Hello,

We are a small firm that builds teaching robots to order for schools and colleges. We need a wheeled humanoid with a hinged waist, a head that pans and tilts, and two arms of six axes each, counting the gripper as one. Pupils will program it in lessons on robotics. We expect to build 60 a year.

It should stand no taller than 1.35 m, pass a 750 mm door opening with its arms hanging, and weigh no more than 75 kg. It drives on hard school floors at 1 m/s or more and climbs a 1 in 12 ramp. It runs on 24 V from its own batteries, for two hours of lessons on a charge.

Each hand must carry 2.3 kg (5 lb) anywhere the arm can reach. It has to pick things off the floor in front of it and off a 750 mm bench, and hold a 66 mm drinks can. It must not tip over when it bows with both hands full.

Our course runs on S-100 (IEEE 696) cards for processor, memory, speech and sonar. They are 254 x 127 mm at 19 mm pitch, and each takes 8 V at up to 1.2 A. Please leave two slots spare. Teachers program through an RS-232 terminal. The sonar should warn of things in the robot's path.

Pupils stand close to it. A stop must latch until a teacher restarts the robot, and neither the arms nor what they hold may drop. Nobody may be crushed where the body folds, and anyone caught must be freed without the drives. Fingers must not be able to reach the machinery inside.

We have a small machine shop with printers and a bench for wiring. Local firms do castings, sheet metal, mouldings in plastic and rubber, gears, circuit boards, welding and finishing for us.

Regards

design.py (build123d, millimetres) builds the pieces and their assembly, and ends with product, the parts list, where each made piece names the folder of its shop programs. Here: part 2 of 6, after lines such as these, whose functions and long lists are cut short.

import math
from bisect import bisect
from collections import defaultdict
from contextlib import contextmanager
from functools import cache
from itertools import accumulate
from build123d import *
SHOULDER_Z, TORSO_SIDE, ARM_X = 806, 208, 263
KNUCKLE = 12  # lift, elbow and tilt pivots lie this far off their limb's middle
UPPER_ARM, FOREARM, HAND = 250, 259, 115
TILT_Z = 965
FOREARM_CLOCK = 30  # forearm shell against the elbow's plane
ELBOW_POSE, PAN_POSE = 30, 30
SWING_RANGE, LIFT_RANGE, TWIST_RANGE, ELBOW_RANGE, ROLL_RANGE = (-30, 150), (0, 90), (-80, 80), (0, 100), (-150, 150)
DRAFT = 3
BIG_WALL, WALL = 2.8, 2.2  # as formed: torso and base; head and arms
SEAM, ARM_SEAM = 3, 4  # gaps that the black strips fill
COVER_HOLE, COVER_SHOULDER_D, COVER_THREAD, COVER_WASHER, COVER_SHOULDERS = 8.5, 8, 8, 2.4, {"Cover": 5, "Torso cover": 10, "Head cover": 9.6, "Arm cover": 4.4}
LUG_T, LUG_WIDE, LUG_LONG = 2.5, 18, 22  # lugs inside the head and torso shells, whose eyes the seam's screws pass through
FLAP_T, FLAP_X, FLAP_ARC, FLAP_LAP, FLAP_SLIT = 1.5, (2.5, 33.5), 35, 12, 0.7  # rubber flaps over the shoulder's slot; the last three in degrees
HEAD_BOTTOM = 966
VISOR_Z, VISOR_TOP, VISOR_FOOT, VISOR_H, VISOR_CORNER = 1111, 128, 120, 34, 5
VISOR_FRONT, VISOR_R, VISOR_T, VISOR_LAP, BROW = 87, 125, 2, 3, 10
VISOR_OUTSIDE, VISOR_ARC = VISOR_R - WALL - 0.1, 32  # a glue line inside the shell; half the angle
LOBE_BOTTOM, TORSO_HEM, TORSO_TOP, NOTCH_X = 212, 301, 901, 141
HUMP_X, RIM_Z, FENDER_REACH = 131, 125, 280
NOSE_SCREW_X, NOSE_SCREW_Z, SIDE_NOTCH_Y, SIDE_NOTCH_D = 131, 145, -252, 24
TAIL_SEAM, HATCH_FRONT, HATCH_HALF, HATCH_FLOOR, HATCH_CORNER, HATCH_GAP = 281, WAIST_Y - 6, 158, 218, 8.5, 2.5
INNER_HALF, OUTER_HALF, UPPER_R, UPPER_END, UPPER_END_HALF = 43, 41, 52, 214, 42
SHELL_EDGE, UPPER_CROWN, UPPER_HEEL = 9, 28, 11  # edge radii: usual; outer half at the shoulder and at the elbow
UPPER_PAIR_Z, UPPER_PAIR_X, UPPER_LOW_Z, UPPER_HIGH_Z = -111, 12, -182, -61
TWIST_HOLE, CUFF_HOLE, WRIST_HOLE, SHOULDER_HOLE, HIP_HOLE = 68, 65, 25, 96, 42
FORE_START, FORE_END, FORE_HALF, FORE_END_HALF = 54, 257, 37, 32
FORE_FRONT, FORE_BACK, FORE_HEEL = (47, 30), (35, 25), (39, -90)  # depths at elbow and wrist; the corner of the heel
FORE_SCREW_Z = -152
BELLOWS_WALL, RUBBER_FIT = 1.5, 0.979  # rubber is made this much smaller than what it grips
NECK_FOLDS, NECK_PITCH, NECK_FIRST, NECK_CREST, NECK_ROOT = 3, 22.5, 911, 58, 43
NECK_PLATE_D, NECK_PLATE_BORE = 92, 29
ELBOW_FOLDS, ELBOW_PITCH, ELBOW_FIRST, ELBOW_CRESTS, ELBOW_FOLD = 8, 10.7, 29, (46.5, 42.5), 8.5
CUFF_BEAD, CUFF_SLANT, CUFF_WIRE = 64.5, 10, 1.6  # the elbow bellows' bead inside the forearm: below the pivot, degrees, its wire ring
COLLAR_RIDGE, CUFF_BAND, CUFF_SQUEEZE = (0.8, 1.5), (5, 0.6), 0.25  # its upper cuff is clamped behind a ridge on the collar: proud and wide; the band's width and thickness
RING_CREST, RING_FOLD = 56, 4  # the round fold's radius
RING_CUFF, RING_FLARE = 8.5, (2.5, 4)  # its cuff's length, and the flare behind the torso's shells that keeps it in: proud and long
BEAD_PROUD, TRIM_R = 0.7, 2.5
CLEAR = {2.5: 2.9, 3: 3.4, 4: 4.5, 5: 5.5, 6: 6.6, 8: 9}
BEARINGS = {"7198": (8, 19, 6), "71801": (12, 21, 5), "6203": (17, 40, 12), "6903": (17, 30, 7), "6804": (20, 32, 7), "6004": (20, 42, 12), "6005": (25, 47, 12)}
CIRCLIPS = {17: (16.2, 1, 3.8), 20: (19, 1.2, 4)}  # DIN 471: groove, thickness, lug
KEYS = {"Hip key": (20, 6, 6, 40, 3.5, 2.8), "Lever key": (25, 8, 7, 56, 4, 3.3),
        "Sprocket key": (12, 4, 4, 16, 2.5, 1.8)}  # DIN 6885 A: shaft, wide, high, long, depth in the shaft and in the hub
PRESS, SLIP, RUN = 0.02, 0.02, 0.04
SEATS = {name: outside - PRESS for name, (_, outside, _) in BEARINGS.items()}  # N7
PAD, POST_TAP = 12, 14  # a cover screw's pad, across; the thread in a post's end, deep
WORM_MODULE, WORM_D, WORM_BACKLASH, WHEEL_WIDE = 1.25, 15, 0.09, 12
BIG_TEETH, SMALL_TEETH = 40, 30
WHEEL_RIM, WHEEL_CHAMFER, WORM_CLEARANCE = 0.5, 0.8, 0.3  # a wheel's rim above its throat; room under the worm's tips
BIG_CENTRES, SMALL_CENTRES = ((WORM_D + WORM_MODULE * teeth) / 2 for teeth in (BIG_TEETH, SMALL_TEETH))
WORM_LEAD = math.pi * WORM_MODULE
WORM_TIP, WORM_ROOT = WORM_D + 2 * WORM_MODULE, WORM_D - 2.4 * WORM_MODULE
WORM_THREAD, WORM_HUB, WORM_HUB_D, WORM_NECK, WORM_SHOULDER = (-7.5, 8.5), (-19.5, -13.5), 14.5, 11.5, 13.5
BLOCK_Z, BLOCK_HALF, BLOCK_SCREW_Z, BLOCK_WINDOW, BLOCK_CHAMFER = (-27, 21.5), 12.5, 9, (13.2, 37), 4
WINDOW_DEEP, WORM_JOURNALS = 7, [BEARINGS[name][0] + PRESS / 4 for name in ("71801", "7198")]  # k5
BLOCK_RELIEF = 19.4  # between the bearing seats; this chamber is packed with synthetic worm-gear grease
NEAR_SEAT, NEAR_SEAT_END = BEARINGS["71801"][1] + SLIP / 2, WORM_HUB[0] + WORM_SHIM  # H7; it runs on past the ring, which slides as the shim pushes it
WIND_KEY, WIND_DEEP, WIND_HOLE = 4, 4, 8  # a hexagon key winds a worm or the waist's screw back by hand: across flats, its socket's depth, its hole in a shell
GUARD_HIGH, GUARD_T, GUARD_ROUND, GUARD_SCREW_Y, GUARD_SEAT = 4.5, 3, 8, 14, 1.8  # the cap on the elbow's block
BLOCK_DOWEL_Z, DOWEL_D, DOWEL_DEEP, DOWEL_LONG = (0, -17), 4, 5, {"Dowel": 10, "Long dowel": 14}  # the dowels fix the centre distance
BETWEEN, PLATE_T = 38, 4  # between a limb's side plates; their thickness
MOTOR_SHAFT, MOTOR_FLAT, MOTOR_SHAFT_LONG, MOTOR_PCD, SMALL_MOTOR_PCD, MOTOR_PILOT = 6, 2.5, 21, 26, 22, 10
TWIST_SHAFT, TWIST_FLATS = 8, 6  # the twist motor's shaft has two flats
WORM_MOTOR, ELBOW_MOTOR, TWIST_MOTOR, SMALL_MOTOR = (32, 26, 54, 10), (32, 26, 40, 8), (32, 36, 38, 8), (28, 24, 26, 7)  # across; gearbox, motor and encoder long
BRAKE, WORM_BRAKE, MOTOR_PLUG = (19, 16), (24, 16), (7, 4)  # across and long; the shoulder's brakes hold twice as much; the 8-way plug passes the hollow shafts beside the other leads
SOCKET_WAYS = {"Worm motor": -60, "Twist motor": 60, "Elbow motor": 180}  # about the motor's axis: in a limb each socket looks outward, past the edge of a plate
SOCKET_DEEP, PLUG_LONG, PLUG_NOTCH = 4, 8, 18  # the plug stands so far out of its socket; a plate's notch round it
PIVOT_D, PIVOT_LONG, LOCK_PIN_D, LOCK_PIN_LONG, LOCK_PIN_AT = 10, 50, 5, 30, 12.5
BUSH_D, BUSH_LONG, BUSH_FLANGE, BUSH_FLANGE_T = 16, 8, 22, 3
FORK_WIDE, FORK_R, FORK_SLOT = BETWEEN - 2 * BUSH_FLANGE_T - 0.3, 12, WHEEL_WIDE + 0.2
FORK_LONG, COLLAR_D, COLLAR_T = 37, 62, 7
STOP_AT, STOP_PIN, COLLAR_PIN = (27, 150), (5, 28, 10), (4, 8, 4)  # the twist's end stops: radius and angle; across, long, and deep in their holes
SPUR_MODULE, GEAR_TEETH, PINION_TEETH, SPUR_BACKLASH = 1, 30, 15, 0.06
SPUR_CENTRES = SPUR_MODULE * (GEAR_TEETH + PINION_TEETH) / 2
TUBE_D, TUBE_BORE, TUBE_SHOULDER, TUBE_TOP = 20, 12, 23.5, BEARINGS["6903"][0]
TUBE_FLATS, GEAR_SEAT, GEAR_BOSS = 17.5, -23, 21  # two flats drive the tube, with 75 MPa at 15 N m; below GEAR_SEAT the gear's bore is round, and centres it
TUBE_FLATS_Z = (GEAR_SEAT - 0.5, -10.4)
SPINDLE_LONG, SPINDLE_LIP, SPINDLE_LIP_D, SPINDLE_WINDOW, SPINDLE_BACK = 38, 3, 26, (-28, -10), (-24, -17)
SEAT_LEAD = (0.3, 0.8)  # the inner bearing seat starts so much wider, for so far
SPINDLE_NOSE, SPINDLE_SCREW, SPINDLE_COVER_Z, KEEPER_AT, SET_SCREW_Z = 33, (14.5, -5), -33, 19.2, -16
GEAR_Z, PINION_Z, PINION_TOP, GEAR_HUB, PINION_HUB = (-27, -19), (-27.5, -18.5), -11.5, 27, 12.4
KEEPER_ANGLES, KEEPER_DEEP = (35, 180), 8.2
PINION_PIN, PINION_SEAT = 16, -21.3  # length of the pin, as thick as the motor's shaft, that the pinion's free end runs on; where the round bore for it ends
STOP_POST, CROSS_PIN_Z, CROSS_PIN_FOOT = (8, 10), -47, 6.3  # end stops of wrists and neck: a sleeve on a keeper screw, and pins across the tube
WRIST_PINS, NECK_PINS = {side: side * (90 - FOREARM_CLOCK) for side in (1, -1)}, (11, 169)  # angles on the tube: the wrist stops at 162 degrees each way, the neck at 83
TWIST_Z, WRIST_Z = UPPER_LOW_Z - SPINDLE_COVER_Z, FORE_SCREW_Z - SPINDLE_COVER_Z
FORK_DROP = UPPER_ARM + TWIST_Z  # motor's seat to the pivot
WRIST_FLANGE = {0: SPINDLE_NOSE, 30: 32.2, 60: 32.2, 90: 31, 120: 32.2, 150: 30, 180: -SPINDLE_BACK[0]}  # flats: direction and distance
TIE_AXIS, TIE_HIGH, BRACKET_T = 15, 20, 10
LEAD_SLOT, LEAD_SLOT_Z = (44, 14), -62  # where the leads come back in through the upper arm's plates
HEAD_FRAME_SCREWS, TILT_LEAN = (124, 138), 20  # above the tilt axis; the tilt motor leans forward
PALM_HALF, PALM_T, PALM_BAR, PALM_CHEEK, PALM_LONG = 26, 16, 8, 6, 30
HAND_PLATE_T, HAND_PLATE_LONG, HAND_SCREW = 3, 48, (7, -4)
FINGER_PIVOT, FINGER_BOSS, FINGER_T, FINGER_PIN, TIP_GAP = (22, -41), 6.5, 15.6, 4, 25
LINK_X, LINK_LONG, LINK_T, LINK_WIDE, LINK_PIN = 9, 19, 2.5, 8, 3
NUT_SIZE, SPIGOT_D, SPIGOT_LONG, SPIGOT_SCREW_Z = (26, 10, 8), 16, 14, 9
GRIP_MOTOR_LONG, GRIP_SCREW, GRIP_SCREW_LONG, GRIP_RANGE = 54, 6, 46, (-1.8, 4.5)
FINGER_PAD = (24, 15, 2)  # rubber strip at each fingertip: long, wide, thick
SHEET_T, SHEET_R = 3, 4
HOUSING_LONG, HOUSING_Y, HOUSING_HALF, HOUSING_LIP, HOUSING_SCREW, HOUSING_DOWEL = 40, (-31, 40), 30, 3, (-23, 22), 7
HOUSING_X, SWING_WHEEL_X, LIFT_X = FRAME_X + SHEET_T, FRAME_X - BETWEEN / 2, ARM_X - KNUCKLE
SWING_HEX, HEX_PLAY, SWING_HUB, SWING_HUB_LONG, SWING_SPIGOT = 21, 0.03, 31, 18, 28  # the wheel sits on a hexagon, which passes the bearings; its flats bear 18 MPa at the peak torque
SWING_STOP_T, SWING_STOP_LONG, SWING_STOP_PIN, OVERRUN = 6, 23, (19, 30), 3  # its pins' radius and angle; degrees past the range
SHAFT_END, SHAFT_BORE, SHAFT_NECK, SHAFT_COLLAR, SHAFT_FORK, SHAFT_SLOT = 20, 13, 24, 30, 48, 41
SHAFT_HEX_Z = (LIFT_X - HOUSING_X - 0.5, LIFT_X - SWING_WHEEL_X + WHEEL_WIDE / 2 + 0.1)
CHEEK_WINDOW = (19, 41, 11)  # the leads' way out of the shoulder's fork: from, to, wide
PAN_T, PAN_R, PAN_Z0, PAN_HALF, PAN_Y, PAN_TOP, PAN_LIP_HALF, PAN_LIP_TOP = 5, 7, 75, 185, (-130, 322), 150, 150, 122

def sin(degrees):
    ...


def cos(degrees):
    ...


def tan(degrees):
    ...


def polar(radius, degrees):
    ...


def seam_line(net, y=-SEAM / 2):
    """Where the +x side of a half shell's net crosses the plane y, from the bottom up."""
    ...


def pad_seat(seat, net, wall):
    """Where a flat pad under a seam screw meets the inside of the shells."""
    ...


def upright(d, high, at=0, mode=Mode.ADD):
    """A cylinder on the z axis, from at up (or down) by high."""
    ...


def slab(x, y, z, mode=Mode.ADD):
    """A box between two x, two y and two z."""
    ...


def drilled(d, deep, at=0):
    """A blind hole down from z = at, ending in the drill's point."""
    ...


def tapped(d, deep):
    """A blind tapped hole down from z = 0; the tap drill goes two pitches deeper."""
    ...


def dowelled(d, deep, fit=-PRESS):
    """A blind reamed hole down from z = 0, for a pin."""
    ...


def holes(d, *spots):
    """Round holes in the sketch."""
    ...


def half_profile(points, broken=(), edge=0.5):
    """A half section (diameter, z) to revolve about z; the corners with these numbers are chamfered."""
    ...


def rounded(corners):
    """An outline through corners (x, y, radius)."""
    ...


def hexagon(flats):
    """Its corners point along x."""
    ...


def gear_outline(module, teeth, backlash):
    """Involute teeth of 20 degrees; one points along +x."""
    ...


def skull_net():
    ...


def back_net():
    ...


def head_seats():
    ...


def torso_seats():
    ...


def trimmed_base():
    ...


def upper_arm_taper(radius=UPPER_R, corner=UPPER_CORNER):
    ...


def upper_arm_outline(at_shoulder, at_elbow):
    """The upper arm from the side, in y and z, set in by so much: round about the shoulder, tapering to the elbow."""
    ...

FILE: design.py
def upper_arm_form(inward, outer):
    """Half of the upper arm toward +x, solid, so far inside the skin. The outer half has the domed shoulder."""
    def level(angle):
        crown, heel = (r - (r - inward) * cos(angle) + (OUTER_HALF - r) * tan(DRAFT) for r in (UPPER_CROWN, UPPER_HEEL))
        top, foot = (OUTER_HALF - r + (r - inward) * sin(angle) for r in (UPPER_CROWN, UPPER_HEEL))
        slope = (foot - top) / (UPPER_END - heel + UPPER_R - crown)
        return Plane((top + slope * (UPPER_R - crown), 0, 0), (0, 1, 0), (1, 0, slope)) * upper_arm_outline(crown, heel)

    with BuildPart() as form:
        rim = Plane.YZ * upper_arm_outline(inward, inward)
        if outer:
            loft([rim, level(DRAFT)])
            loft([level(DRAFT + (90 - DRAFT) * k / 6) for k in range(7)])
        else:
            extrude(rim, amount=INNER_HALF - inward, dir=(1, 0, 0), taper=DRAFT)
            fillet(form.faces().sort_by(Axis.X)[-1].edges(), SHELL_EDGE - inward)
    return form.part


def pair_seat(front):
    """The upper arm's +x half at its screw beside the seam; front is -1 or 1 along y."""
    _, taper = upper_arm_taper()
    y = (UPPER_R - UPPER_PAIR_X * tan(DRAFT) + UPPER_PAIR_Z * sin(taper)) / cos(taper)
    return Plane((UPPER_PAIR_X, front * y, UPPER_PAIR_Z), z_dir=(tan(DRAFT), front * cos(taper), -sin(taper)))


def shoulder_slot():
    """The way of the shoulder shaft through the inner half as the arm lifts, in y and z."""
    with BuildSketch(mode=Mode.PRIVATE) as slot:
        with Locations((0, -38)):
            RectangleRounded(BETWEEN, 110, 12, align=(Align.CENTER, Align.MIN))
    return slot.sketch


def lift_key_way():
    """On the hand key's way through the arm's crown to the lift worm."""
    return Plane((BIG_CENTRES - KNUCKLE, 0, UPPER_R - 3))


def upper_arm_half(outer):
    with BuildPart() as shell:
        add(upper_arm_form(0, outer))
        add(upper_arm_form(WALL, outer), mode=Mode.SUBTRACT)
        split(bisect_by=Plane.YZ.offset(ARM_SEAM / 2))
        with Locations((0, 0, -UPPER_END)):
            Cylinder(TWIST_HOLE / 2, 14, mode=Mode.SUBTRACT)
        with Locations(pair_seat(1), pair_seat(-1), Plane.YZ.offset(OUTER_HALF) * Pos(0, UPPER_LOW_Z), *([] if outer else [Plane.YZ.offset(INNER_HALF) * Pos(0, UPPER_HIGH_Z)])):
            Cylinder(COVER_HOLE / 2, 10, mode=Mode.SUBTRACT)
        if outer:
            with Locations(lift_key_way()):
                Cylinder(WIND_HOLE / 2, 20, mode=Mode.SUBTRACT)
        else:
            extrude(Plane.YZ * shoulder_slot(), amount=50, dir=(1, 0, 0), mode=Mode.SUBTRACT)
    return shell.part


def make_outer_arm_shell():
    return upper_arm_half(True)


def make_inner_arm_shell():
    return upper_arm_half(False)


def flap_radius():
    return UPPER_R - WALL - sum(FLAP_X) / 2 * tan(DRAFT) - 0.05


def make_shoulder_flap():
    """Glued under the inner arm shell's crown, with the middle of its lap toward +z. Two close the slot, and part as the arm lifts."""
    with BuildPart() as flap:
        with BuildSketch(Plane.XZ.rotated((-FLAP_LAP / 2, 0, 0))), Locations((0, flap_radius() - FLAP_T / 2)):
            Rectangle(FLAP_X[1] - FLAP_X[0], FLAP_T)
        revolve(axis=Axis.X, revolution_arc=FLAP_ARC - FLAP_SLIT)
    return flap.part


def forearm_outline(inward):
    """The forearm from the side, in y and z, with the heel behind the elbow."""
    with BuildSketch(mode=Mode.PRIVATE) as outline:
        Polygon((-FORE_FRONT[0], -FORE_START), (-FORE_FRONT[1], -FORE_END), (FORE_BACK[1], -FORE_END), FORE_HEEL, (FORE_BACK[0], -FORE_START), align=None)
        if inward:
            offset(amount=-inward, kind=Kind.INTERSECTION)
        fillet(outline.vertices(), SHELL_EDGE + 3 - inward)
    return outline.sketch


def forearm_side(z):
    """The forearm's +x face at height z, looking outward."""
    slope = (FORE_HALF - FORE_END_HALF) / (FORE_END - FORE_START)
    return Plane((FORE_HALF + (z + FORE_START) * slope, 0, z), (0, 1, 0), (1, 0, -slope))


def forearm_form(inward):
    with BuildPart() as form:
        extrude(Plane.YZ * forearm_outline(inward), amount=FORE_HALF + 1, dir=(1, 0, 0), taper=DRAFT)
        split(bisect_by=forearm_side(0).offset(-inward), keep=Keep.BOTTOM)
        fillet(form.faces().sort_by(Axis.X)[-1].edges(), SHELL_EDGE - inward)
    return form.part


def make_forearm_left_half():
    with BuildPart() as shell:
        add(forearm_form(0))
        add(forearm_form(WALL), mode=Mode.SUBTRACT)
        split(bisect_by=Plane.YZ.offset(ARM_SEAM / 2))
        for z, d in ((-FORE_START, CUFF_HOLE), (-FORE_END, WRIST_HOLE)):
            with Locations((0, 0, z)):
                Cylinder(d / 2, 24, mode=Mode.SUBTRACT)
        with Locations(forearm_side(FORE_SCREW_Z)):
            Cylinder(COVER_HOLE / 2, 10, mode=Mode.SUBTRACT)
    return shell.part


def make_forearm_right_half():
    with BuildPart() as shell:
        mirror(make_forearm_left_half(), about=Plane.YZ)
    return shell.part


def make_visor():
    """A flat blank, bent hot to the floor of the recess."""
    with BuildPart() as visor:
        with BuildSketch(Plane((0, VISOR_R - VISOR_FRONT, VISOR_Z), (*polar(1, -90 - VISOR_ARC), 0), (*polar(1, 180 - VISOR_ARC), 0))):
            with Locations((VISOR_OUTSIDE - VISOR_T / 2, 0)):
                Rectangle(VISOR_T, VISOR_H + 2 * VISOR_LAP)
        revolve(axis=Axis((0, VISOR_R - VISOR_FRONT, 0), (0, 0, 1)), revolution_arc=2 * VISOR_ARC)
    return visor.part


def inner_line(line, wall):
    """The line of points that runs one wall to the left of another."""
    line = [Vector(p) for p in line]
    left = [Vector(a.Y - b.Y, b.X - a.X).normalized() for a, b in zip(line, line[1:])]
    return [tuple(p + (m + n) * (wall / (1 + m.dot(n))))[:2] for p, m, n in zip(line, left[:1] + left, left + left[-1:])]


def neck_folds():
    """Radius and height of the neck bellows' outside, from the bottom up."""
    crests = [NECK_FIRST + k * NECK_PITCH for k in range(NECK_FOLDS)]
    fold = ((NECK_ROOT, 1 - NECK_PITCH / 2), (NECK_CREST - 2, -3.5), (NECK_CREST, -1.2), (NECK_CREST, 1.2), (NECK_CREST - 2, 3.5), (NECK_ROOT, NECK_PITCH / 2 - 1))
    folds = [(r, z + up) for z in crests for r, up in fold][1:-1]
    cuff = RUBBER_FIT * NECK_PLATE_D / 2 + BELLOWS_WALL
    return [(cuff, TORSO_TOP + 0.2), (cuff, TORSO_TOP + 3.5), *folds, (NECK_ROOT + 8, HEAD_BOTTOM - 4), (NECK_ROOT + 8, HEAD_BOTTOM)]


def ring_folds():
    """Radius and height of the shoulder ring's outside: a flared cuff in the torso's opening, one round fold, and a lip that wipes the arm."""
    gap, cuff = ARM_X - INNER_HALF - TORSO_SIDE - 0.5, SHOULDER_HOLE / 2
    fold = [(RING_CREST - RING_FOLD * (1 - cos(angle)), 1 + RING_FOLD * (1 + sin(angle))) for angle in range(-75, 51, 25)]
    return [(cuff + RING_FLARE[0], -RING_CUFF - RING_FLARE[1]), (cuff, -RING_CUFF), (cuff, 0.3), *fold, (RING_CREST - 1.7, gap - 2.5), (RING_CREST - 0.5, gap - 1), (RING_CREST - 0.5, gap)]


def turned_wall(line):
    with BuildPart() as boot:
        with BuildSketch(Plane.XZ):
            Polygon(*line, *inner_line(line, BELLOWS_WALL)[::-1], align=None)
        revolve(axis=Axis.Z)
    return boot.part


def make_neck_bellows():
    return turned_wall(neck_folds())


def make_shoulder_ring():
    return turned_wall(ring_folds())


def elbow_folds():
    """Radius and station of the elbow bellows' outside, from the forearm up."""
    cuff, tight, folds = CUFF_HOLE / 2, COLLAR_D / 2 - 0.1 + BELLOWS_WALL, []
    for k in reversed(range(ELBOW_FOLDS)):
        crest, s = ELBOW_CRESTS[0] + (ELBOW_CRESTS[1] - ELBOW_CRESTS[0]) * k / (ELBOW_FOLDS - 1), ELBOW_FIRST - k * ELBOW_PITCH
        folds += [(crest - ELBOW_FOLD, s + 1 - ELBOW_PITCH / 2), (crest - 1.3, s - 3), (crest, s - 1), (crest, s + 1), (crest - 1.3, s + 3), (crest - ELBOW_FOLD, s - 1 + ELBOW_PITCH / 2)]
    bead = [(cuff + proud * BELLOWS_WALL, up - CUFF_BEAD) for proud, up in ((0, -2.9), (0, -2.6), (1, -1.3), (1, 1.3), (0, 2.6))]
    ridge = [(tight + COLLAR_RIDGE[0], UPPER_ARM - UPPER_END - 1), (tight + COLLAR_RIDGE[0], FORK_LONG + COLLAR_RIDGE[1]), (tight, FORK_LONG + sum(COLLAR_RIDGE))]
    return [*bead, (cuff, 1 - FORE_START), *folds[1:-1], *ridge, (tight, FORK_LONG + COLLAR_T)]


def elbow_station(s):
    """The bellows is moulded with the bend at which the elbow mostly stands; its bead slants to lie under the forearm's rim."""
    bent = min(max((ELBOW_FIRST + 3 - s) / (ELBOW_FIRST + FORE_START - 2), 0), 1)
    return Pos(0, -KNUCKLE) * Rot(-ELBOW_POSE * bent, 0, 0) * Pos(0, KNUCKLE, s) * Rot(-CUFF_SLANT * (s < -FORE_START), 0, 0)


def elbow_form(line):
    return Solid.make_loft([elbow_station(s) * Rot(0, 0, 90) * Wire.make_circle(r) for r, s in line], ruled=True)


def make_elbow_bellows():
    with BuildPart() as bellows:
        add(elbow_form(elbow_folds()))
        add(elbow_form(inner_line(elbow_folds(), BELLOWS_WALL)), mode=Mode.SUBTRACT)
    return bellows.part


def make_cuff_ring():
    """Lies in the elbow bellows' bead, so that this cannot fold inward and leave the forearm."""
    with BuildPart() as ring:
        Torus((CUFF_HOLE - CUFF_WIRE) / 2, CUFF_WIRE / 2)
    return ring.part


def make_cuff_clamp():
    """A stepless band with a flat hook lock, which turns inside the upper arm's shells."""
    bore = COLLAR_D + 2 * (BELLOWS_WALL - CUFF_SQUEEZE)
    with BuildPart() as clamp:
        with BuildSketch():
            Circle(bore / 2 + CUFF_BAND[1])
            SlotArc(Edge.make_circle(bore / 2 + CUFF_BAND[1], start_angle=-15, end_angle=15), 1.8 * CUFF_BAND[1])
            holes(bore, (0, 0))
        extrude(amount=-CUFF_BAND[0])
    return clamp.part


def seam_bead(net, wall, low, high, seats):
    """Lengths of black beading between the rims of a front and a back shell."""
    line = [(p.X, p.Z) for p in seam_line(net)]
    with BuildPart() as bead:
        with BuildSketch(Plane.XZ):
            with BuildLine():
                outside, inside = Spline(inner_line(line, -BEAD_PROUD)), Spline(inner_line(line, wall - 0.3))
                Line(outside @ 0, inside @ 0)
                Line(outside @ 1, inside @ 1)
            make_face()
            with Locations((1, low)):
                Rectangle(TORSO_SIDE - 2, high - low, align=(Align.MIN, Align.MIN), mode=Mode.INTERSECT)
            mirror(about=Plane.YZ)
        extrude(amount=SEAM / 2, both=True)
        with Locations(*seats):
            Box(12.5, 12.5, 16, mode=Mode.SUBTRACT)
    return bead.part


def make_head_seam_bead():
    return seam_bead(skull_net(), WALL, HEAD_BOTTOM, 1230, head_seats())


def make_torso_seam_bead():
    return seam_bead(back_net(), BIG_WALL, LOBE_BOTTOM, TORSO_TOP, torso_seats())


def arm_bead(outside, inside, gaps):
    with BuildPart() as bead:
        with BuildSketch(Plane.YZ):
            add(outside)
            add(inside, mode=Mode.SUBTRACT)
            for z, wide in gaps:
                with Locations((0, z)):
                    Rectangle(wide, 30, mode=Mode.SUBTRACT)
        extrude(amount=ARM_SEAM / 2, both=True)
    return bead.part


def make_arm_seam_bead():
    return arm_bead(upper_arm_outline(-0.2, -0.2), upper_arm_outline(WALL, WALL), ((UPPER_R, 38), (-UPPER_END, TWIST_HOLE)))


def make_forearm_seam_bead():
    return arm_bead(forearm_outline(-0.2), forearm_outline(WALL), ((-FORE_START, CUFF_HOLE + 1), (-FORE_END, WRIST_HOLE)))


@cache
def trim_line():
    """The middle of the beading along the left half of the base's rim, from the nose round the side notch and the wheel arch to the tail."""
    rim, line = max((f.outer_wire() for f in trimmed_base().faces().filter_by(GeomType.BSPLINE)), key=lambda w: w.length), []
    for edge in rim.edges():
        middle = edge @ 0.5
        notch, arch = middle.Z > RIM_Z + 0.1 and middle.Y < PAN_Y[0], middle.Z > RIM_Z + 0.1 and middle.Y > PAN_Y[0]
        count = max(round(edge.length / (6 if notch else 9)), 1)
        for p in (edge @ (k / count) for k in range(count + 1)):
            out = Vector(SIDE_NOTCH_D / 3, SIDE_NOTCH_Y - p.Y, RIM_Z - 4 - p.Z).normalized() if notch else Vector(arch, 0, -1)
            line.append((not (notch or arch), p, p + out * (TRIM_R - 0.3)))
    kept = []
    for _, p, centre in sorted(line, key=lambda spot: spot[0]):
        if p.X > TRIM_R and all((p - q).length > 1.5 * TRIM_R for q, _ in kept):
            kept.append((p, centre))
    chain = [kept.pop(kept.index(min(kept, key=lambda spot: spot[0].X + spot[0].Y)))]
    while kept:
        chain.append(kept.pop(kept.index(min(kept, key=lambda spot: (spot[0] - chain[-1][0]).length))))
    return [centre for _, centre in chain]


def beading(line, y):
    """Round black beading along a line as far as y, and along its mirror image."""
    k = next(k for k, (a, b) in enumerate(zip(line, line[1:])) if (a.Y < y) != (b.Y < y))
    half = [*line[:k], line[k] + (line[k + 1] - line[k]) * ((y - line[k].Y) / (line[k + 1].Y - line[k].Y))]
    points = [Vector(-p.X, p.Y, p.Z) for p in half[::-1]] + half
    headings = [(c - b).normalized() + (b - a).normalized() for a, b, c in zip(points, points[1:], points[2:])]
    sections, up = [], Vector(0, 0, 1)
    for p, way in zip(points, [points[1] - points[0], *headings, points[-1] - points[-2]]):
        up = way.cross(up).cross(way).normalized()
        sections.append(Wire.make_circle(TRIM_R, Plane(p, up, way)))
    sides = [Face.make_surface_from_curves(a.edge(), b.edge()) for a, b in zip(sections, sections[1:])]
    with BuildPart() as trim:
        add(Solid(Shell([*sides, Face(sections[0]), Face(sections[-1])])))
    return trim.part


def make_edge_trim():
    return beading(trim_line(), TAIL_SEAM - 1)


def make_tail_trim():
    return beading(trim_line()[::-1], TAIL_SEAM + HATCH_GAP + 1)


# ================================================================ worm unit and knuckles
def block_window():
    with BuildSketch(Plane.YZ.offset(-BLOCK_HALF)) as window:
        RectangleRounded(*BLOCK_WINDOW, 2.2)
    return window.sketch


def dowel_seats(side):
    return [Plane((0, side * BETWEEN / 2, z), z_dir=(0, side, 0)) for z in BLOCK_DOWEL_Z]


def make_worm_block():
    low, high = BLOCK_Z
    with BuildPart() as block:
        slab((-BLOCK_HALF, BLOCK_HALF), (-BETWEEN / 2, BETWEEN / 2), BLOCK_Z)
        chamfer(block.edges().filter_by(Axis.Z).group_by(Axis.X)[-1], BLOCK_CHAMFER)
        near, far, seat = NEAR_SEAT, SEATS["7198"], WORM_SHOULDER + BEARINGS["7198"][2]
        revolve(half_profile([(0, low), (near + 0.6, low), (near, low + 0.3), (near, NEAR_SEAT_END), (BLOCK_RELIEF, NEAR_SEAT_END), (BLOCK_RELIEF, WORM_SHOULDER), (far, WORM_SHOULDER),
                              (far, seat), (14, seat), (14, high), (0, high)]), Axis.Z, mode=Mode.SUBTRACT)
        with PolarLocations(MOTOR_PCD / 2, 4, 45):
            Hole(CLEAR[3] / 2)
        extrude(block_window(), amount=WINDOW_DEEP, mode=Mode.SUBTRACT)
        with Locations(Plane.XZ), Locations((0, BLOCK_SCREW_Z), (0, -BLOCK_SCREW_Z)):
            Hole(5 / 2)
        with Locations(*dowel_seats(1), *dowel_seats(-1)):
            dowelled(DOWEL_D, DOWEL_DEEP)
        with Locations((0, GUARD_SCREW_Y, high), (0, -GUARD_SCREW_Y, high)):
            tapped(3, 5.5)
    return block.part


def make_elbow_guard():
    """A smooth cap over the elbow block's edge and screw heads, on which the bellows slides in a deep bend. It lies on z = 0."""
    skirt, reach = GUARD_HIGH - GUARD_ROUND - 2, SMALL_CENTRES - KNUCKLE + BLOCK_HALF + GUARD_T + 2
    with BuildPart() as guard:
        with BuildSketch(Plane.XZ):
            add(rounded([(-BLOCK_HALF / 3, skirt, 0), (BLOCK_HALF + GUARD_T, skirt, 1), (BLOCK_HALF + GUARD_T, GUARD_HIGH, GUARD_ROUND), (-BLOCK_HALF / 3, GUARD_HIGH, 0)]))
        extrude(amount=BETWEEN / 2 - 0.3, both=True)
        with BuildSketch(Plane.XY.offset(skirt)), Locations((KNUCKLE - SMALL_CENTRES, 0)):  # round about the forearm's axis
            Circle(reach)
        extrude(amount=GUARD_HIGH - skirt, mode=Mode.INTERSECT)
        slab((-BLOCK_HALF, BLOCK_HALF + 0.3), (-BETWEEN / 2, BETWEEN / 2), (skirt, 0), Mode.SUBTRACT)
        with PolarLocations(MOTOR_PCD / 2, 2, -45, 180):
            upright(6, GUARD_HIGH, mode=Mode.SUBTRACT)
        with BuildSketch(), Locations((-WIND_HOLE / 2, 0)):  # for the hand key
            SlotCenterToCenter(WIND_HOLE, WIND_HOLE)
        extrude(amount=GUARD_HIGH, mode=Mode.SUBTRACT)
        with Locations((0, GUARD_SCREW_Y, GUARD_HIGH), (0, -GUARD_SCREW_Y, GUARD_HIGH)):
            CounterBoreHole(CLEAR[3] / 2, 3, GUARD_HIGH - GUARD_SEAT)
    return guard.part


def worm_profile():
    near, far = WORM_JOURNALS
    foot, top = WORM_HUB[0] - BEARINGS["71801"][2], WORM_SHOULDER + BEARINGS["7198"][2]
    return [(0, foot), (near, foot), (near, WORM_HUB[0]), (WORM_HUB_D, WORM_HUB[0]), (WORM_HUB_D, WORM_HUB[1]), (WORM_NECK, WORM_HUB[1]), (WORM_NECK, WORM_THREAD[0]), (WORM_TIP, WORM_THREAD[0]),
            (WORM_TIP, WORM_THREAD[1]), (WORM_NECK, WORM_THREAD[1]), (WORM_NECK, WORM_SHOULDER), (far, WORM_SHOULDER), (far, top), (0, top)]


def worm_groove(d):
    """The width of the worm's groove at a diameter."""
    return WORM_LEAD / 2 + WORM_BACKLASH + (d - WORM_D) * tan(20)


def worm_blank():
    with BuildPart() as blank:
        revolve(half_profile(worm_profile(), (1, 12)), Axis.Z)
        with Locations(Plane((0, 0, worm_profile()[0][1]), z_dir=(0, 0, -1))):
            drilled(MOTOR_SHAFT, MOTOR_SHAFT_LONG)
    return blank.part


def make_worm():
    """Single start, right-handed; its groove faces the wheel at z = 0."""
    start = -2.5 * WORM_LEAD
    with BuildPart() as groove:
        with BuildLine():
            Helix(WORM_LEAD, WORM_LEAD, WORM_D / 2, center=(0, 0, start))
        with BuildSketch(Plane.XZ):
            Polygon(*[(d / 2, start + side * worm_groove(d) / 2) for d, side in ((WORM_ROOT, -1), (WORM_TIP + 0.6, -1), (WORM_TIP + 0.6, 1), (WORM_ROOT, 1))], align=None)
        sweep(is_frenet=True)
    with BuildPart() as worm:
        add(worm_blank())
        for turn in range(6):
            add(Pos(0, 0, turn * WORM_LEAD) * groove.part, mode=Mode.SUBTRACT)
        with Locations(Plane.YZ * Pos(0, sum(WORM_HUB) / 2)):
            upright(4, 10, mode=Mode.SUBTRACT)
        top = worm_profile()[-1][1]
        drilled(WIND_KEY, WIND_DEEP + 1.5, top)
        extrude(Plane.XY.offset(top) * hexagon(WIND_KEY + RUN), amount=-WIND_DEEP, mode=Mode.SUBTRACT)
    return worm.part


def wheel_flank(teeth, z, side):
    """Radius and angle of points on a flank, from the root up, as the worm's thread rolls it out at height z in the gap on +x."""
    pitch, advance, tip = WORM_MODULE * teeth / 2, WORM_LEAD / math.tau, math.sqrt(WORM_TIP ** 2 / 4 - z * z)
    along = lambda x: side * ((WORM_LEAD / 2 + WORM_BACKLASH) / 2 - (math.hypot(x, z) - WORM_D / 2) * tan(20)) + advance * math.atan2(z, x)

    def contact(x):
        slope = -side * tan(20) * x / math.hypot(x, z) - advance * z / (x * x + z * z)
        out, across = pitch + WORM_D / 2 - x, (WORM_D / 2 - x) / slope
        return math.hypot(out, across), math.degrees(math.atan2(across, out) - (across - along(x)) / pitch)

    root, last = math.sqrt((WORM_TIP / 2 + WORM_CLEARANCE) ** 2 - z * z), WORM_D / 2 - WORM_MODULE - WHEEL_RIM
    return [(pitch + WORM_D / 2 - root, math.degrees(along(root) / pitch)), *map(contact, (tip, (tip + last) / 2, last))]


def wheel_gap(teeth):
    """The room between two teeth of a worm wheel."""
    sections = []
    for z in (k * (WHEEL_WIDE + 0.2) / 8 for k in range(-4, 5)):
        (a, *left), (b, *right) = ([(*polar(*spot), z) for spot in wheel_flank(teeth, z, side)] for side in (-1, 1))
        sections.append(Wire([Edge.make_line(b, a), Edge.make_line(a, left[0]), Edge.make_three_point_arc(*left), Edge.make_line(left[2], right[2]),
                              Edge.make_three_point_arc(*right[::-1]), Edge.make_line(right[0], b)]))
    return Solid.make_loft(sections)


def wheel_blank(teeth):
    """Half section of a worm wheel's blank, with the throat that wraps the worm."""
    throat, half = WORM_MODULE * (teeth + 2), WHEEL_WIDE / 2
    with BuildSketch(Plane.XZ, mode=Mode.PRIVATE) as section:
        Rectangle(throat / 2 + WHEEL_RIM, 2 * half, align=(Align.MIN, Align.CENTER))
        chamfer(section.vertices().group_by(Axis.X)[-1], WHEEL_CHAMFER)
        holes(WORM_D - 2 * WORM_MODULE, ((WORM_D + WORM_MODULE * teeth) / 2, 0))
    return section.sketch


@cache
def worm_wheel_teeth(teeth):
    """Throated: the hollow flanks touch the worm along a line. One tooth points along +x."""
    gap = wheel_gap(teeth)
    with BuildPart(mode=Mode.PRIVATE) as wheel:
        revolve(wheel_blank(teeth), Axis.Z)
        for first in (-180 / teeth, 180 / teeth):
            with PolarLocations(0, teeth // 2, first):
                add(gap, mode=Mode.SUBTRACT)
    return wheel.part


def knuckle_wheel(teeth, pin_angle):
    with BuildPart() as wheel:
        add(worm_wheel_teeth(teeth))
        Hole((PIVOT_D + SLIP) / 2, WHEEL_WIDE)
        with Locations(polar(LOCK_PIN_AT, pin_angle)):
            Hole((LOCK_PIN_D + RUN) / 2, WHEEL_WIDE)
    return wheel.part


def make_lift_wheel():
    return knuckle_wheel(BIG_TEETH, 180)


def make_elbow_wheel():
    return knuckle_wheel(SMALL_TEETH, 90)


def keyway(key, low, high):
    """A hub's keyway toward +x."""
    shaft, wide, _, _, _, deep = KEYS[key]
    slab((0, shaft / 2 + deep), (-wide / 2, wide / 2), (low, high), Mode.SUBTRACT)


def keyseat(key, z):
    """The floor of a shaft's keyseat toward +x, about z."""
    shaft, wide, _, long, deep, _ = KEYS[key]
    with BuildSketch(Plane.YZ.offset(shaft / 2 - deep), mode=Mode.PRIVATE) as seat:
        with Locations((0, z)):
            SlotOverall(long + 0.2, wide, rotation=90)
    return seat.sketch


def swing_stop_angle(side):
    """Where the stop's tongue points on the wheel: away from the worm at the middle of the range."""
    return side * (sum(SWING_RANGE) / 2 - 90) - 90

def make_swing_wheel():
    """Three pin holes suit it to either shoulder."""
    with BuildPart() as wheel:
        add(worm_wheel_teeth(BIG_TEETH))
        upright(SWING_HUB, SWING_HUB_LONG)
        upright(SWING_SPIGOT, HOUSING_X - SWING_WHEEL_X)
        extrude(hexagon(SWING_HEX), amount=HOUSING_X - SWING_WHEEL_X, both=True, mode=Mode.SUBTRACT)
        with PolarLocations(SWING_STOP_PIN[0], 3, swing_stop_angle(1) - SWING_STOP_PIN[1], 6 * SWING_STOP_PIN[1]):
            Hole((DOWEL_D - PRESS) / 2, WHEEL_WIDE)
    return wheel.part


def make_swing_stop():
    """Pinned to the swing wheel; just past each end of the range, a side of its tongue lands flat on the worm block."""
    half = lambda x: (BIG_CENTRES - BLOCK_HALF - x * sin(OVERRUN)) / cos(OVERRUN)
    with BuildPart() as stop:
        with BuildSketch():
            Circle(BIG_CENTRES - BLOCK_HALF - 0.8)
            side = [(0, SWING_HUB / 2, 0), (8, half(8), 0), (SWING_STOP_LONG, half(SWING_STOP_LONG), 1.5)]
            add(rounded([(x, -y, r) for x, y, r in side] + side[::-1]))
            holes(SWING_HUB + 0.3, (0, 0))
            holes(DOWEL_D - PRESS, *[polar(SWING_STOP_PIN[0], way * SWING_STOP_PIN[1]) for way in (1, -1)])
        extrude(amount=SWING_STOP_T)
    return stop.part


def circlip_groove(shaft, z, way):
    """Corners (diameter, z) of a DIN 471 groove that starts at z."""
    floor, thick, _ = CIRCLIPS[round(shaft)]
    return [(shaft, z), (floor, z), (floor, z + way * (thick + 0.1)), (shaft, z + way * (thick + 0.1))]


def fork(long, slot_long):
    """Two cheeks from z = long down round a pivot along y at the origin, with the wheel's lock pin above it."""
    with BuildPart(mode=Mode.PRIVATE) as cheeks:
        with BuildSketch(Plane.XZ):
            Circle(FORK_R)
            Rectangle(2 * FORK_R, long, align=(Align.CENTER, Align.MIN))
            holes(PIVOT_D - PRESS, (0, 0))
            holes(LOCK_PIN_D - PRESS, (0, LOCK_PIN_AT))
        extrude(amount=FORK_WIDE / 2, both=True)
        with BuildSketch(Plane.YZ):
            SlotOverall(2 * slot_long, FORK_SLOT, rotation=90)
        extrude(amount=FORK_R, both=True, mode=Mode.SUBTRACT)
    return cheeks.part


def shoulder_shaft_blank():
    """The shoulder shaft without its fork; z runs inward from the lift pivot."""
    seat, journal, (step, wheel) = LIFT_X - HOUSING_X - HOUSING_LONG + HOUSING_LIP, BEARINGS["6005"][0], SHAFT_HEX_Z
    with BuildPart() as blank:
        revolve(half_profile([(SHAFT_BORE, SHAFT_FORK), (SHAFT_NECK, SHAFT_FORK), (SHAFT_NECK, seat - 5), (SHAFT_COLLAR, seat - 5), (SHAFT_COLLAR, seat), (journal, seat), (journal, step), (SHAFT_END, step),
                              *circlip_groove(SHAFT_END, wheel, 1), (SHAFT_END, wheel + 4), (SHAFT_BORE + 3, wheel + 4), (SHAFT_BORE, wheel + 1.5)], (6, 12), 0.3), Axis.Z)
        with BuildSketch(Plane.XY.offset(step)):
            RegularPolygon((SWING_HEX - HEX_PLAY) / 2, 6, major_radius=False, rotation=90)
            holes(SHAFT_BORE, (0, 0))
        extrude(amount=wheel - step)
    return blank.part


def cheek_window():
    start, end, wide = CHEEK_WINDOW
    with BuildSketch(Plane.XZ, mode=Mode.PRIVATE) as window, Locations((0, (start + end) / 2)):
        SlotOverall(end - start, wide, rotation=90)
    return window.sketch


def make_shoulder_shaft():
    with BuildPart() as shaft:
        add(shoulder_shaft_blank())
        add(fork(SHAFT_FORK, SHAFT_SLOT))
        drilled(SHAFT_BORE, SHAFT_FORK - SHAFT_SLOT + FORK_SLOT / 2, SHAFT_FORK)
        extrude(cheek_window(), amount=FORK_WIDE, both=True, mode=Mode.SUBTRACT)
    return shaft.part


def tube_top():
    """Corners (diameter, z) of a spindle's tube, from its shoulder up to the top of its bore."""
    return [(TUBE_SHOULDER, -SPINDLE_LONG), (TUBE_D, -SPINDLE_LONG), (TUBE_D, TUBE_FLATS_Z[1]), (TUBE_TOP, TUBE_FLATS_Z[1]), *circlip_groove(TUBE_TOP, -SPINDLE_LIP, 1), (TUBE_TOP, -0.4), (TUBE_BORE, -0.4)]


def tube_flats():
    """The spur gear's seat."""
    for side in (1, -1):
        slab((-TUBE_D / 2, TUBE_D / 2), (side * (TUBE_FLATS - SLIP) / 2, side * TUBE_D), TUBE_FLATS_Z, Mode.SUBTRACT)


def cross_pin_seat(angle):
    return Plane((0, 0, CROSS_PIN_Z), z_dir=(*polar(1, angle), 0))


def cross_pin_holes(angles):
    with Locations(*map(cross_pin_seat, angles)):
        upright(DOWEL_D - PRESS, TUBE_SHOULDER, mode=Mode.SUBTRACT)


def twist_fork_blank():
    collar, ridge = FORK_LONG - FORK_DROP, COLLAR_D + 2 * COLLAR_RIDGE[0]
    with BuildPart() as blank:
        revolve(half_profile([(TUBE_BORE, collar), (ridge, collar), (ridge, collar + COLLAR_RIDGE[1]), (COLLAR_D, collar + COLLAR_RIDGE[1]), (COLLAR_D, collar + COLLAR_T),
                              (TUBE_SHOULDER, collar + COLLAR_T), *tube_top()], (2, 4, 8, 14), 0.3), Axis.Z)
    return blank.part


def make_twist_fork():
    """Tube, bellows collar and fork in one: for both elbows and the neck."""
    with BuildPart() as tube:
        add(twist_fork_blank())
        add(Pos(-KNUCKLE, 0, -FORK_DROP) * fork(FORK_LONG, FORK_LONG + FORK_SLOT))
        tube_flats()
        cross_pin_holes(NECK_PINS)
        with Locations((0, 0, FORK_LONG + COLLAR_T - FORK_DROP)), PolarLocations(STOP_AT[0], 2, STOP_AT[1]):
            dowelled(*COLLAR_PIN[::2])
    return tube.part


def wrist_tube_blank():
    end = -FOREARM - WRIST_Z
    seat = end + SPIGOT_LONG + GRIP_MOTOR_LONG + 0.1
    with BuildPart() as blank:
        revolve(half_profile([(TUBE_BORE, seat), (SPIGOT_D, seat), (SPIGOT_D, end), (TUBE_SHOULDER, end), *tube_top()], (2, 6, 12), 0.3), Axis.Z)
    return blank.part


def make_wrist_tube():
    end = -FOREARM - WRIST_Z
    with BuildPart() as tube:
        add(wrist_tube_blank())
        tube_flats()
        cross_pin_holes(WRIST_PINS.values())
        with Locations(Plane.YZ * Pos(0, end + SPIGOT_SCREW_Z)):
            Hole(CLEAR[4] / 2)
        with Locations(Plane.ZX * Pos(end + SPIGOT_LONG + 10, 0)):
            upright(4, 15, mode=Mode.SUBTRACT)
    return tube.part


def keeper_holes():
    return [polar(KEEPER_AT, angle) for angle in KEEPER_ANGLES]


def spindle_block(flange, pcd, screw, shaft, cover_screws):
    """A C-shaped block with a bearing in each jaw and the gears between them; the lower jaw carries the limb's shells."""
    with BuildPart() as block:
        with BuildSketch():
            add(rounded([(SPINDLE_BACK[0], -BETWEEN / 2, 5), (SPINDLE_NOSE, -BETWEEN / 2, 13), (SPINDLE_NOSE, BETWEEN / 2, 13), (SPINDLE_BACK[0], BETWEEN / 2, 5)]))
        extrude(amount=SPINDLE_WINDOW[0])
        slab((SPINDLE_BACK[1], 50), (-30, 30), SPINDLE_WINDOW, Mode.SUBTRACT)
        with BuildSketch(Plane.XY.offset(-SPINDLE_LONG)):
            add(flange)
        extrude(amount=SPINDLE_LONG + SPINDLE_WINDOW[0])
        seat, inner, roof = SEATS["6804"], SEATS["6903"], SPINDLE_WINDOW[1]
        revolve(half_profile([(0, -SPINDLE_LONG), (seat + 0.6, -SPINDLE_LONG), (seat, 0.3 - SPINDLE_LONG), (seat, roof - 1), (inner + SEAT_LEAD[0], roof - 1),
                              (inner + SEAT_LEAD[0], roof + SEAT_LEAD[1]), (inner, roof + SEAT_LEAD[1]), (inner, -SPINDLE_LIP), (SPINDLE_LIP_D, -SPINDLE_LIP), (SPINDLE_LIP_D, 0), (0, 0)]), Axis.Z, mode=Mode.SUBTRACT)
        with Locations((SPUR_CENTRES, 0)):
            upright(MOTOR_PILOT, SPINDLE_WINDOW[1], mode=Mode.SUBTRACT)
            upright(shaft - PRESS, 12, -SPINDLE_LONG, Mode.SUBTRACT)
            with Locations((0, pcd / 2), (0, -pcd / 2)):
                upright(CLEAR[screw], SPINDLE_WINDOW[1], mode=Mode.SUBTRACT)
                upright(2 * screw + 0.5, 12, -SPINDLE_LONG, Mode.SUBTRACT)  # the key's way to the motor's screws
        with Locations(Plane((*keeper_holes()[1], -SPINDLE_LONG), z_dir=(0, 0, -1))):
            tapped(4, KEEPER_DEEP)
        with Locations(keeper_holes()[0]):
            upright(4, 12, -SPINDLE_LONG, Mode.SUBTRACT)
        with Locations(*[Plane((x, side * BETWEEN / 2, SPINDLE_SCREW[1]), z_dir=(0, side, 0)) for x in (SPINDLE_SCREW[0], -SPINDLE_SCREW[0]) for side in (1, -1)]):
            tapped(4, 7.2)
        with Locations(*[Plane((*polar(far, angle), SPINDLE_COVER_Z), z_dir=(*polar(1, angle), 0)) for angle, far in cover_screws]):
            tapped(6, 9.5)
    return block.part


def make_twist_block():
    inner, outer = INNER_HALF - WALL, OUTER_HALF - WALL
    flange = rounded([(-outer, -BETWEEN / 2, 5), (inner, -BETWEEN / 2, 5), (inner, BETWEEN / 2, 5), (-outer, BETWEEN / 2, 5)])
    with BuildPart() as block:
        add(spindle_block(flange, MOTOR_PCD, 3, TWIST_SHAFT, ((0, inner), (180, outer))))
        with Locations(Plane((*polar(*STOP_AT), -SPINDLE_LONG), z_dir=(0, 0, -1))):
            dowelled(*STOP_PIN[::2])
    return block.part


def make_wrist_block():
    """Two pairs of cover holes suit it to either arm; it also carries the neck."""
    flats = sorted({(angle * side % 360, far) for angle, far in WRIST_FLANGE.items() for side in (1, -1)})
    corners = [((p * sin(b) - q * sin(a)) / sin(b - a), (q * cos(a) - p * cos(b)) / sin(b - a), 0) for (a, p), (b, q) in zip(flats, flats[1:] + flats[:1])]
    return spindle_block(rounded(corners), SMALL_MOTOR_PCD, 2.5, MOTOR_SHAFT, [(angle, far) for angle, far in flats if abs(angle % 180 - 90) == FOREARM_CLOCK])


def spur_gear_bore():
    """Fits a spindle's tube, with its flats toward +y and -y."""
    with BuildSketch(mode=Mode.PRIVATE) as bore:
        Circle((TUBE_D + SLIP) / 2)
        Rectangle(TUBE_D + 1, TUBE_FLATS, mode=Mode.INTERSECT)
    return bore.sketch


def make_spur_gear():
    """The flats carry the torque; the set screw only takes up their play."""
    with BuildPart() as gear:
        extrude(Pos(0, 0, GEAR_Z[0]) * gear_outline(SPUR_MODULE, GEAR_TEETH, SPUR_BACKLASH), amount=GEAR_Z[1] - GEAR_Z[0], dir=(0, 0, 1))
        upright(GEAR_HUB, SPINDLE_WINDOW[1] - 1 - GEAR_Z[1], GEAR_Z[1])
        upright(TUBE_SHOULDER, GEAR_Z[0] - SPINDLE_WINDOW[0], SPINDLE_WINDOW[0] + 0.2)
        upright(GEAR_BOSS, -1, SPINDLE_WINDOW[1] - 0.1)
        extrude(spur_gear_bore(), amount=SPINDLE_LONG, dir=(0, 0, -1), mode=Mode.SUBTRACT)
        upright(TUBE_D + SLIP, -10, GEAR_SEAT, Mode.SUBTRACT)
        with Locations(Plane.ZX * Pos(SET_SCREW_Z, 0)):
            upright(5, 20, mode=Mode.SUBTRACT)
    return gear.part


def pinion_bore():
    """Fits the motor's shaft, with the flat toward -x."""
    with BuildSketch(mode=Mode.PRIVATE) as bore:
        Circle(MOTOR_SHAFT / 2)
        split(bisect_by=Plane.YZ.offset(-MOTOR_FLAT - SLIP / 2))
    return bore.sketch


def twist_pinion_bore():
    """Fits the twist motor's shaft, with its flats toward +x and -x."""
    with BuildSketch(mode=Mode.PRIVATE) as bore:
        Circle(TWIST_SHAFT / 2)
        Rectangle(TWIST_FLATS, TWIST_SHAFT + 1, mode=Mode.INTERSECT)
    return bore.sketch


def pinion_on(shaft, bore):
    """The set screw draws the shaft's flat against the bore's."""
    with BuildPart() as pinion:
        extrude(Pos(0, 0, PINION_Z[0]) * gear_outline(SPUR_MODULE, PINION_TEETH, SPUR_BACKLASH), amount=PINION_Z[1] - PINION_Z[0], dir=(0, 0, 1))
        upright(PINION_HUB, PINION_TOP - PINION_Z[1], PINION_Z[1])
        extrude(bore, amount=SPINDLE_LONG, dir=(0, 0, -1), mode=Mode.SUBTRACT)
        upright(shaft + RUN, -10, PINION_SEAT, Mode.SUBTRACT)
        with Locations(Plane.YZ * Pos(0, SET_SCREW_Z)):
            upright(4, 10, mode=Mode.SUBTRACT)
    return pinion.part


def make_pinion():
    return pinion_on(MOTOR_SHAFT, pinion_bore())


def make_twist_pinion():
    return pinion_on(TWIST_SHAFT, twist_pinion_bore())


def sleeve(outside, bore, long, edge=0.3):
    with BuildPart() as ring:
        revolve(half_profile([(bore, 0), (outside, 0), (outside, long), (bore, long)], (1, 2), edge), Axis.Z)
    return ring.part


def make_gear_spacer():
    return sleeve(TUBE_SHOULDER, TUBE_D + 0.2, SPINDLE_LONG + SPINDLE_WINDOW[0] + 0.2 - BEARINGS["6804"][2])


def socket_mouth(size, way=None):
    """A gear motor's socket, looking outward; y is toward the shaft."""
    if way is None:
        return Plane((0, 0, -sum(size[1:])), (0, 1, 0), (0, 0, -1))
    return Plane((*polar(size[0] / 2 - 2, way), size[3] / 2 - sum(size[1:])), (*polar(1, way + 90), 0), (*polar(1, way), 0))


def block_holes(centres, lean=0, heights=(BLOCK_SCREW_Z, -BLOCK_SCREW_Z)):
    return [(centres * cos(lean) + z * sin(lean), z * cos(lean) - centres * sin(lean)) for z in heights]


def side_plate(corners, centres, lean, small):
    """A limb's side plate: the pivot's bush at the origin, the worm block toward +x, the limb toward -y."""
    with BuildPart() as plate:
        with BuildSketch():
            add(rounded(corners))
            holes(BUSH_D, (0, 0))
            holes(DOWEL_D + SLIP, *block_holes(centres, lean, BLOCK_DOWEL_Z))
            holes(CLEAR[5], *block_holes(centres, lean))
            holes(CLEAR[4], *small)
        extrude(amount=PLATE_T)
    return plate.part


def spindle_holes(z):
    return [(KNUCKLE + side * SPINDLE_SCREW[0], z + SPINDLE_SCREW[1]) for side in (1, -1)]


def make_upper_arm_plate():
    foot, tie = TWIST_Z - 12, (KNUCKLE - INNER_HALF + WALL + TIE_AXIS, UPPER_HIGH_Z)
    corners = [(-15, 17, 14), (-21, tie[1] - 6, 10), (KNUCKLE - 22, foot, 5), (KNUCKLE + 22, foot, 5), (40, -20, 20), (40, 17, 7)]
    with BuildPart() as plate:
        add(side_plate(corners, BIG_CENTRES, 0, [*spindle_holes(TWIST_Z), tie]))
        with BuildSketch():
            with Locations((KNUCKLE, UPPER_PAIR_Z)):
                Circle(CLEAR[5] / 2)
            with Locations((KNUCKLE, LEAD_SLOT_Z)):
                SlotOverall(*LEAD_SLOT, rotation=90)
            tip = socket_mouth(TWIST_MOTOR, SOCKET_WAYS["Twist motor"]).offset(PLUG_LONG + PLATE_T + 1).origin
            with Locations((KNUCKLE - SPUR_CENTRES - tip.X, TWIST_Z - tip.Z - 2)):
                Circle(PLUG_NOTCH / 2)
        extrude(amount=PLATE_T, mode=Mode.SUBTRACT)
    return plate.part


def elbow_plate_corners(foot, half, edge):
    return [(-13, 16, 13), (-13, -5, 13), (KNUCKLE - 12, -38, 20), (KNUCKLE - half, foot, 5), (KNUCKLE + half, foot, 5), (KNUCKLE + 15, -45, 20), (edge, -16, 10), (edge, 16, 6)]


def make_forearm_plate():
    with BuildPart() as plate:
        add(side_plate(elbow_plate_corners(WRIST_Z - 12, 21, 33), SMALL_CENTRES, 0, spindle_holes(WRIST_Z)))
        with BuildSketch(), Locations((SMALL_CENTRES + PLUG_NOTCH / 2, BLOCK_Z[0] + socket_mouth(ELBOW_MOTOR, 0).origin.Z)):
            SlotCenterToCenter(PLUG_NOTCH, PLUG_NOTCH)
        extrude(amount=PLATE_T, mode=Mode.SUBTRACT)
    return plate.part


def make_head_plate():
    return side_plate(elbow_plate_corners(-HEAD_FRAME_SCREWS[1] - 7, 9, 35), SMALL_CENTRES, TILT_LEAN, [(KNUCKLE, -z) for z in HEAD_FRAME_SCREWS])


def cover_block_seats():
    """The two screws' seats on the cover block, which stands in the upper arm's coordinates."""
    seat = pair_seat(1).offset(-WALL)
    return [Plane((side * seat.origin.X, seat.origin.Y, seat.origin.Z), z_dir=(side * seat.z_dir.X, seat.z_dir.Y, seat.z_dir.Z)) for side in (1, -1)]


def make_cover_block():
    half, seat = UPPER_PAIR_X + 7, cover_block_seats()[0].origin
    ridge = round(seat.Y + seat.X * tan(DRAFT) - 0.3, 1)
    with BuildPart() as block:
        with BuildSketch(Plane.XY.offset(UPPER_PAIR_Z)):
            add(rounded([(-half, BETWEEN / 2 + PLATE_T, 2), (half, BETWEEN / 2 + PLATE_T, 2), (half, ridge - half * tan(DRAFT), 2), (0, ridge, 0), (-half, ridge - half * tan(DRAFT), 2)]))
        extrude(amount=BRACKET_T / 2, both=True)
        with Locations(*cover_block_seats()):
            tapped(6, 10)
        with Locations(Plane.XZ * Pos(0, UPPER_PAIR_Z, -BETWEEN / 2 - PLATE_T)):
            tapped(5, 10)
    return block.part


def make_tie_bar():
    """Ties the two shoulder yokes, and offers a pad for a cover screw at z = 0."""
    shoulder = 2 * TIE_AXIS - TIE_HIGH
    half = [(BETWEEN / 2, -TIE_HIGH, 0), (BETWEEN / 2, -shoulder, 0), (PAD / 2, -shoulder, 3), (PAD / 2, 0, 0)]
    with BuildPart() as bar:
        with BuildSketch(Plane.XZ):
            add(rounded(half + [(-x, z, r) for x, z, r in half[::-1]]))
        extrude(amount=BRACKET_T / 2, both=True)
        tapped(6, 10)
        with Locations(*[Plane((side * BETWEEN / 2, 0, -TIE_AXIS), z_dir=(side, 0, 0)) for side in (1, -1)]):
            tapped(4, 9)
    return bar.part


def make_arm_bridge():
    """Ties the upper arm's plates round the twist motor's brake, and takes a cover screw at z = 0."""
    with BuildPart() as bridge:
        with BuildSketch(Plane.XZ):
            RectangleRounded(BETWEEN, TIE_HIGH, 1.5, align=(Align.CENTER, Align.MAX))
            motor_axis = SPUR_CENTRES + WALL - INNER_HALF
            SlotCenterPoint((0, motor_axis - TIE_HIGH), (0, motor_axis), BRAKE[0] + 1, mode=Mode.SUBTRACT)
        extrude(amount=BRACKET_T / 2, both=True)
        Hole(6 / 2)
        with Locations(Plane.YZ * Pos(0, -TIE_AXIS)):
            Hole(4 / 2)
    return bridge.part


def make_neck_plate():
    """Keeps the neck's upper bearing in, and is the seat of the bellows' cuff."""
    with BuildPart() as plate:
        with BuildSketch():
            Circle(NECK_PLATE_D / 2)
            holes(NECK_PLATE_BORE, (0, 0))
            holes(CLEAR[4], *keeper_holes())
        extrude(amount=SHEET_T)
    return plate.part


def head_pads():
    """Where the frame takes the head's screws: under a pair of lugs at the sides, under the shells at the crown."""
    *sides, crown = (pad_seat(seat, skull_net(), WALL) for seat in head_seats())
    return [pad.offset(-2 * LUG_T) for pad in sides] + [crown]


def make_head_frame():
    """A spider in the plane of the head's seam, with a pad under each of the five screws."""
    pads = head_pads()
    low, side, crown = pads[0], pads[2], pads[4]
    knee, hip = low.offset(-17).origin, side.offset(-22).origin
    with BuildPart() as frame:
        with BuildSketch(Plane.XZ):
            with Locations((0, TILT_Z + HEAD_FRAME_SCREWS[0] - 6)):
                Rectangle(BETWEEN, 44, align=(Align.CENTER, Align.MIN))
            for pad, long in ((low, 22), (side, side.origin.X - 5), (crown, crown.origin.Z - side.origin.Z)):
                with Locations(Location((pad.origin.X, pad.origin.Z), math.degrees(math.atan2(pad.z_dir.Z, pad.z_dir.X)))):
                    Rectangle(long, PAD, align=(Align.MAX, Align.CENTER))
            SlotCenterPoint(((knee.X + hip.X) / 2, (knee.Z + hip.Z) / 2), (hip.X, hip.Z), 9)
            mirror(about=Plane.YZ)
        extrude(amount=BRACKET_T / 2, both=True)
        with Locations(*pads):
            tapped(6, 10)
        with Locations(*[Plane((way * BETWEEN / 2, 0, TILT_Z + z), z_dir=(way, 0, 0)) for way in (1, -1) for z in HEAD_FRAME_SCREWS]):
            tapped(4, 9)
            upright(CLEAR[4], 80, 5, Mode.SUBTRACT)  # the way of tap and key through the struts
    return frame.part


# ================================================================ gripper
def make_palm():
    inside = PALM_HALF - PALM_CHEEK
    half = [(inside, -PALM_BAR, 4.5), (inside, -PALM_LONG, 0), (PALM_HALF + 1.5, -PALM_LONG, 1), (PALM_HALF, 0, 1)]
    with BuildPart() as palm:
        with BuildSketch(Plane.XZ):
            add(rounded(half + [(-x, z, r) for x, z, r in half[::-1]]))
            holes(2.5, HAND_SCREW, (-HAND_SCREW[0], HAND_SCREW[1]))
        extrude(amount=PALM_T / 2, both=True)
        upright(SPIGOT_D - RUN, SPIGOT_LONG)
        upright(CLEAR[GRIP_SCREW], SPIGOT_LONG + PALM_BAR, -PALM_BAR, Mode.SUBTRACT)
        with Locations(Plane.YZ * Pos(0, SPIGOT_SCREW_Z)):
            Hole(4 / 2)
    return palm.part


def make_hand_plate():
    wide = FINGER_PIVOT[0] + FINGER_BOSS
    with BuildPart() as plate:
        with BuildSketch():
            add(rounded([(-PALM_HALF, 0, 1), (-wide, -HAND_PLATE_LONG, 6), (wide, -HAND_PLATE_LONG, 6), (PALM_HALF, 0, 1)]))
            holes(CLEAR[2.5], HAND_SCREW, (-HAND_SCREW[0], HAND_SCREW[1]))
            holes(FINGER_PIN - PRESS, FINGER_PIVOT, (-FINGER_PIVOT[0], FINGER_PIVOT[1]))
        extrude(amount=HAND_PLATE_T)
    return plate.part


def link_step():
    return Plane.XZ.offset(-NUT_SIZE[1] / 2) * Pos(LINK_X, FINGER_PIVOT[1]) * rounded([(-30, 30, 0), (-30, -6, 0), (5.5, -6, 4.5), (10.5, 30, 0)])


def finger_face():
    """Three points of the arc of a finger's inner face, from the tip up."""
    x, z = FINGER_PIVOT
    return (TIP_GAP / 2, -HAND), (x + 2, z - 41), (x - 3, z - 10)


def make_finger():
    """A curved claw with a tail toward the middle; the link lies in a step of the tail."""
    (x, z), tip = FINGER_PIVOT, TIP_GAP / 2
    with BuildPart() as finger:
        with BuildSketch(Plane.XZ) as claw:
            with BuildLine():
                CenterArc(FINGER_PIVOT, FINGER_BOSS, 0, 90)
                ThreePointArc((x + FINGER_BOSS, z), (x + 9, z - 39), (tip + 2.5, -HAND))
                Line((tip + 2.5, -HAND), (tip, -HAND))
                ThreePointArc(*finger_face())
                Polyline((x - 3, z - 10), (2, z - 9), (2, z), (LINK_X - 3, z + 4), (x, z + FINGER_BOSS))
            make_face()
            fillet(claw.vertices().sort_by_distance((x - 3, z - 10))[0], 4.5)
            holes(FINGER_PIN + RUN, FINGER_PIVOT)
            holes(LINK_PIN - PRESS, (LINK_X, z))
        extrude(amount=FINGER_T / 2, both=True)
        extrude(link_step(), amount=5, dir=(0, 1, 0), mode=Mode.SUBTRACT)
    return finger.part


def make_finger_pad():
    """A strip, bent to the finger's inner face and glued there; it stands in the finger's coordinates."""
    (long, wide, thick), face = FINGER_PAD, Edge.make_three_point_arc(*finger_face())
    spots = [long * k / 2 / face.length for k in range(3)]
    outer = [face @ t for t in spots]
    inner = [face @ t + Vector(0, 0, 1).cross(face % t) * thick for t in spots]
    with BuildPart() as pad:
        with BuildSketch(Plane.XZ):
            with BuildLine():
                ThreePointArc(*outer)
                Line(outer[2], inner[2])
                ThreePointArc(*inner[::-1])
                Line(inner[0], outer[0])
            make_face()
        extrude(amount=wide / 2, both=True)
    return pad.part


def make_grip_nut():
    with BuildPart() as nut:
        with BuildSketch(Plane.XZ):
            RectangleRounded(NUT_SIZE[0], NUT_SIZE[2], 2)
            holes(LINK_PIN - PRESS, (LINK_X, 0), (-LINK_X, 0))
        extrude(amount=NUT_SIZE[1] / 2, both=True)
        Hole(GRIP_SCREW / 2)
    return nut.part


def make_grip_link():
    with BuildPart() as link:
        with BuildSketch():
            SlotCenterPoint((0, LINK_LONG / 2), (0, 0), LINK_WIDE)
            holes(LINK_PIN + RUN, (0, 0), (0, LINK_LONG))
        extrude(amount=LINK_T)
    return link.part
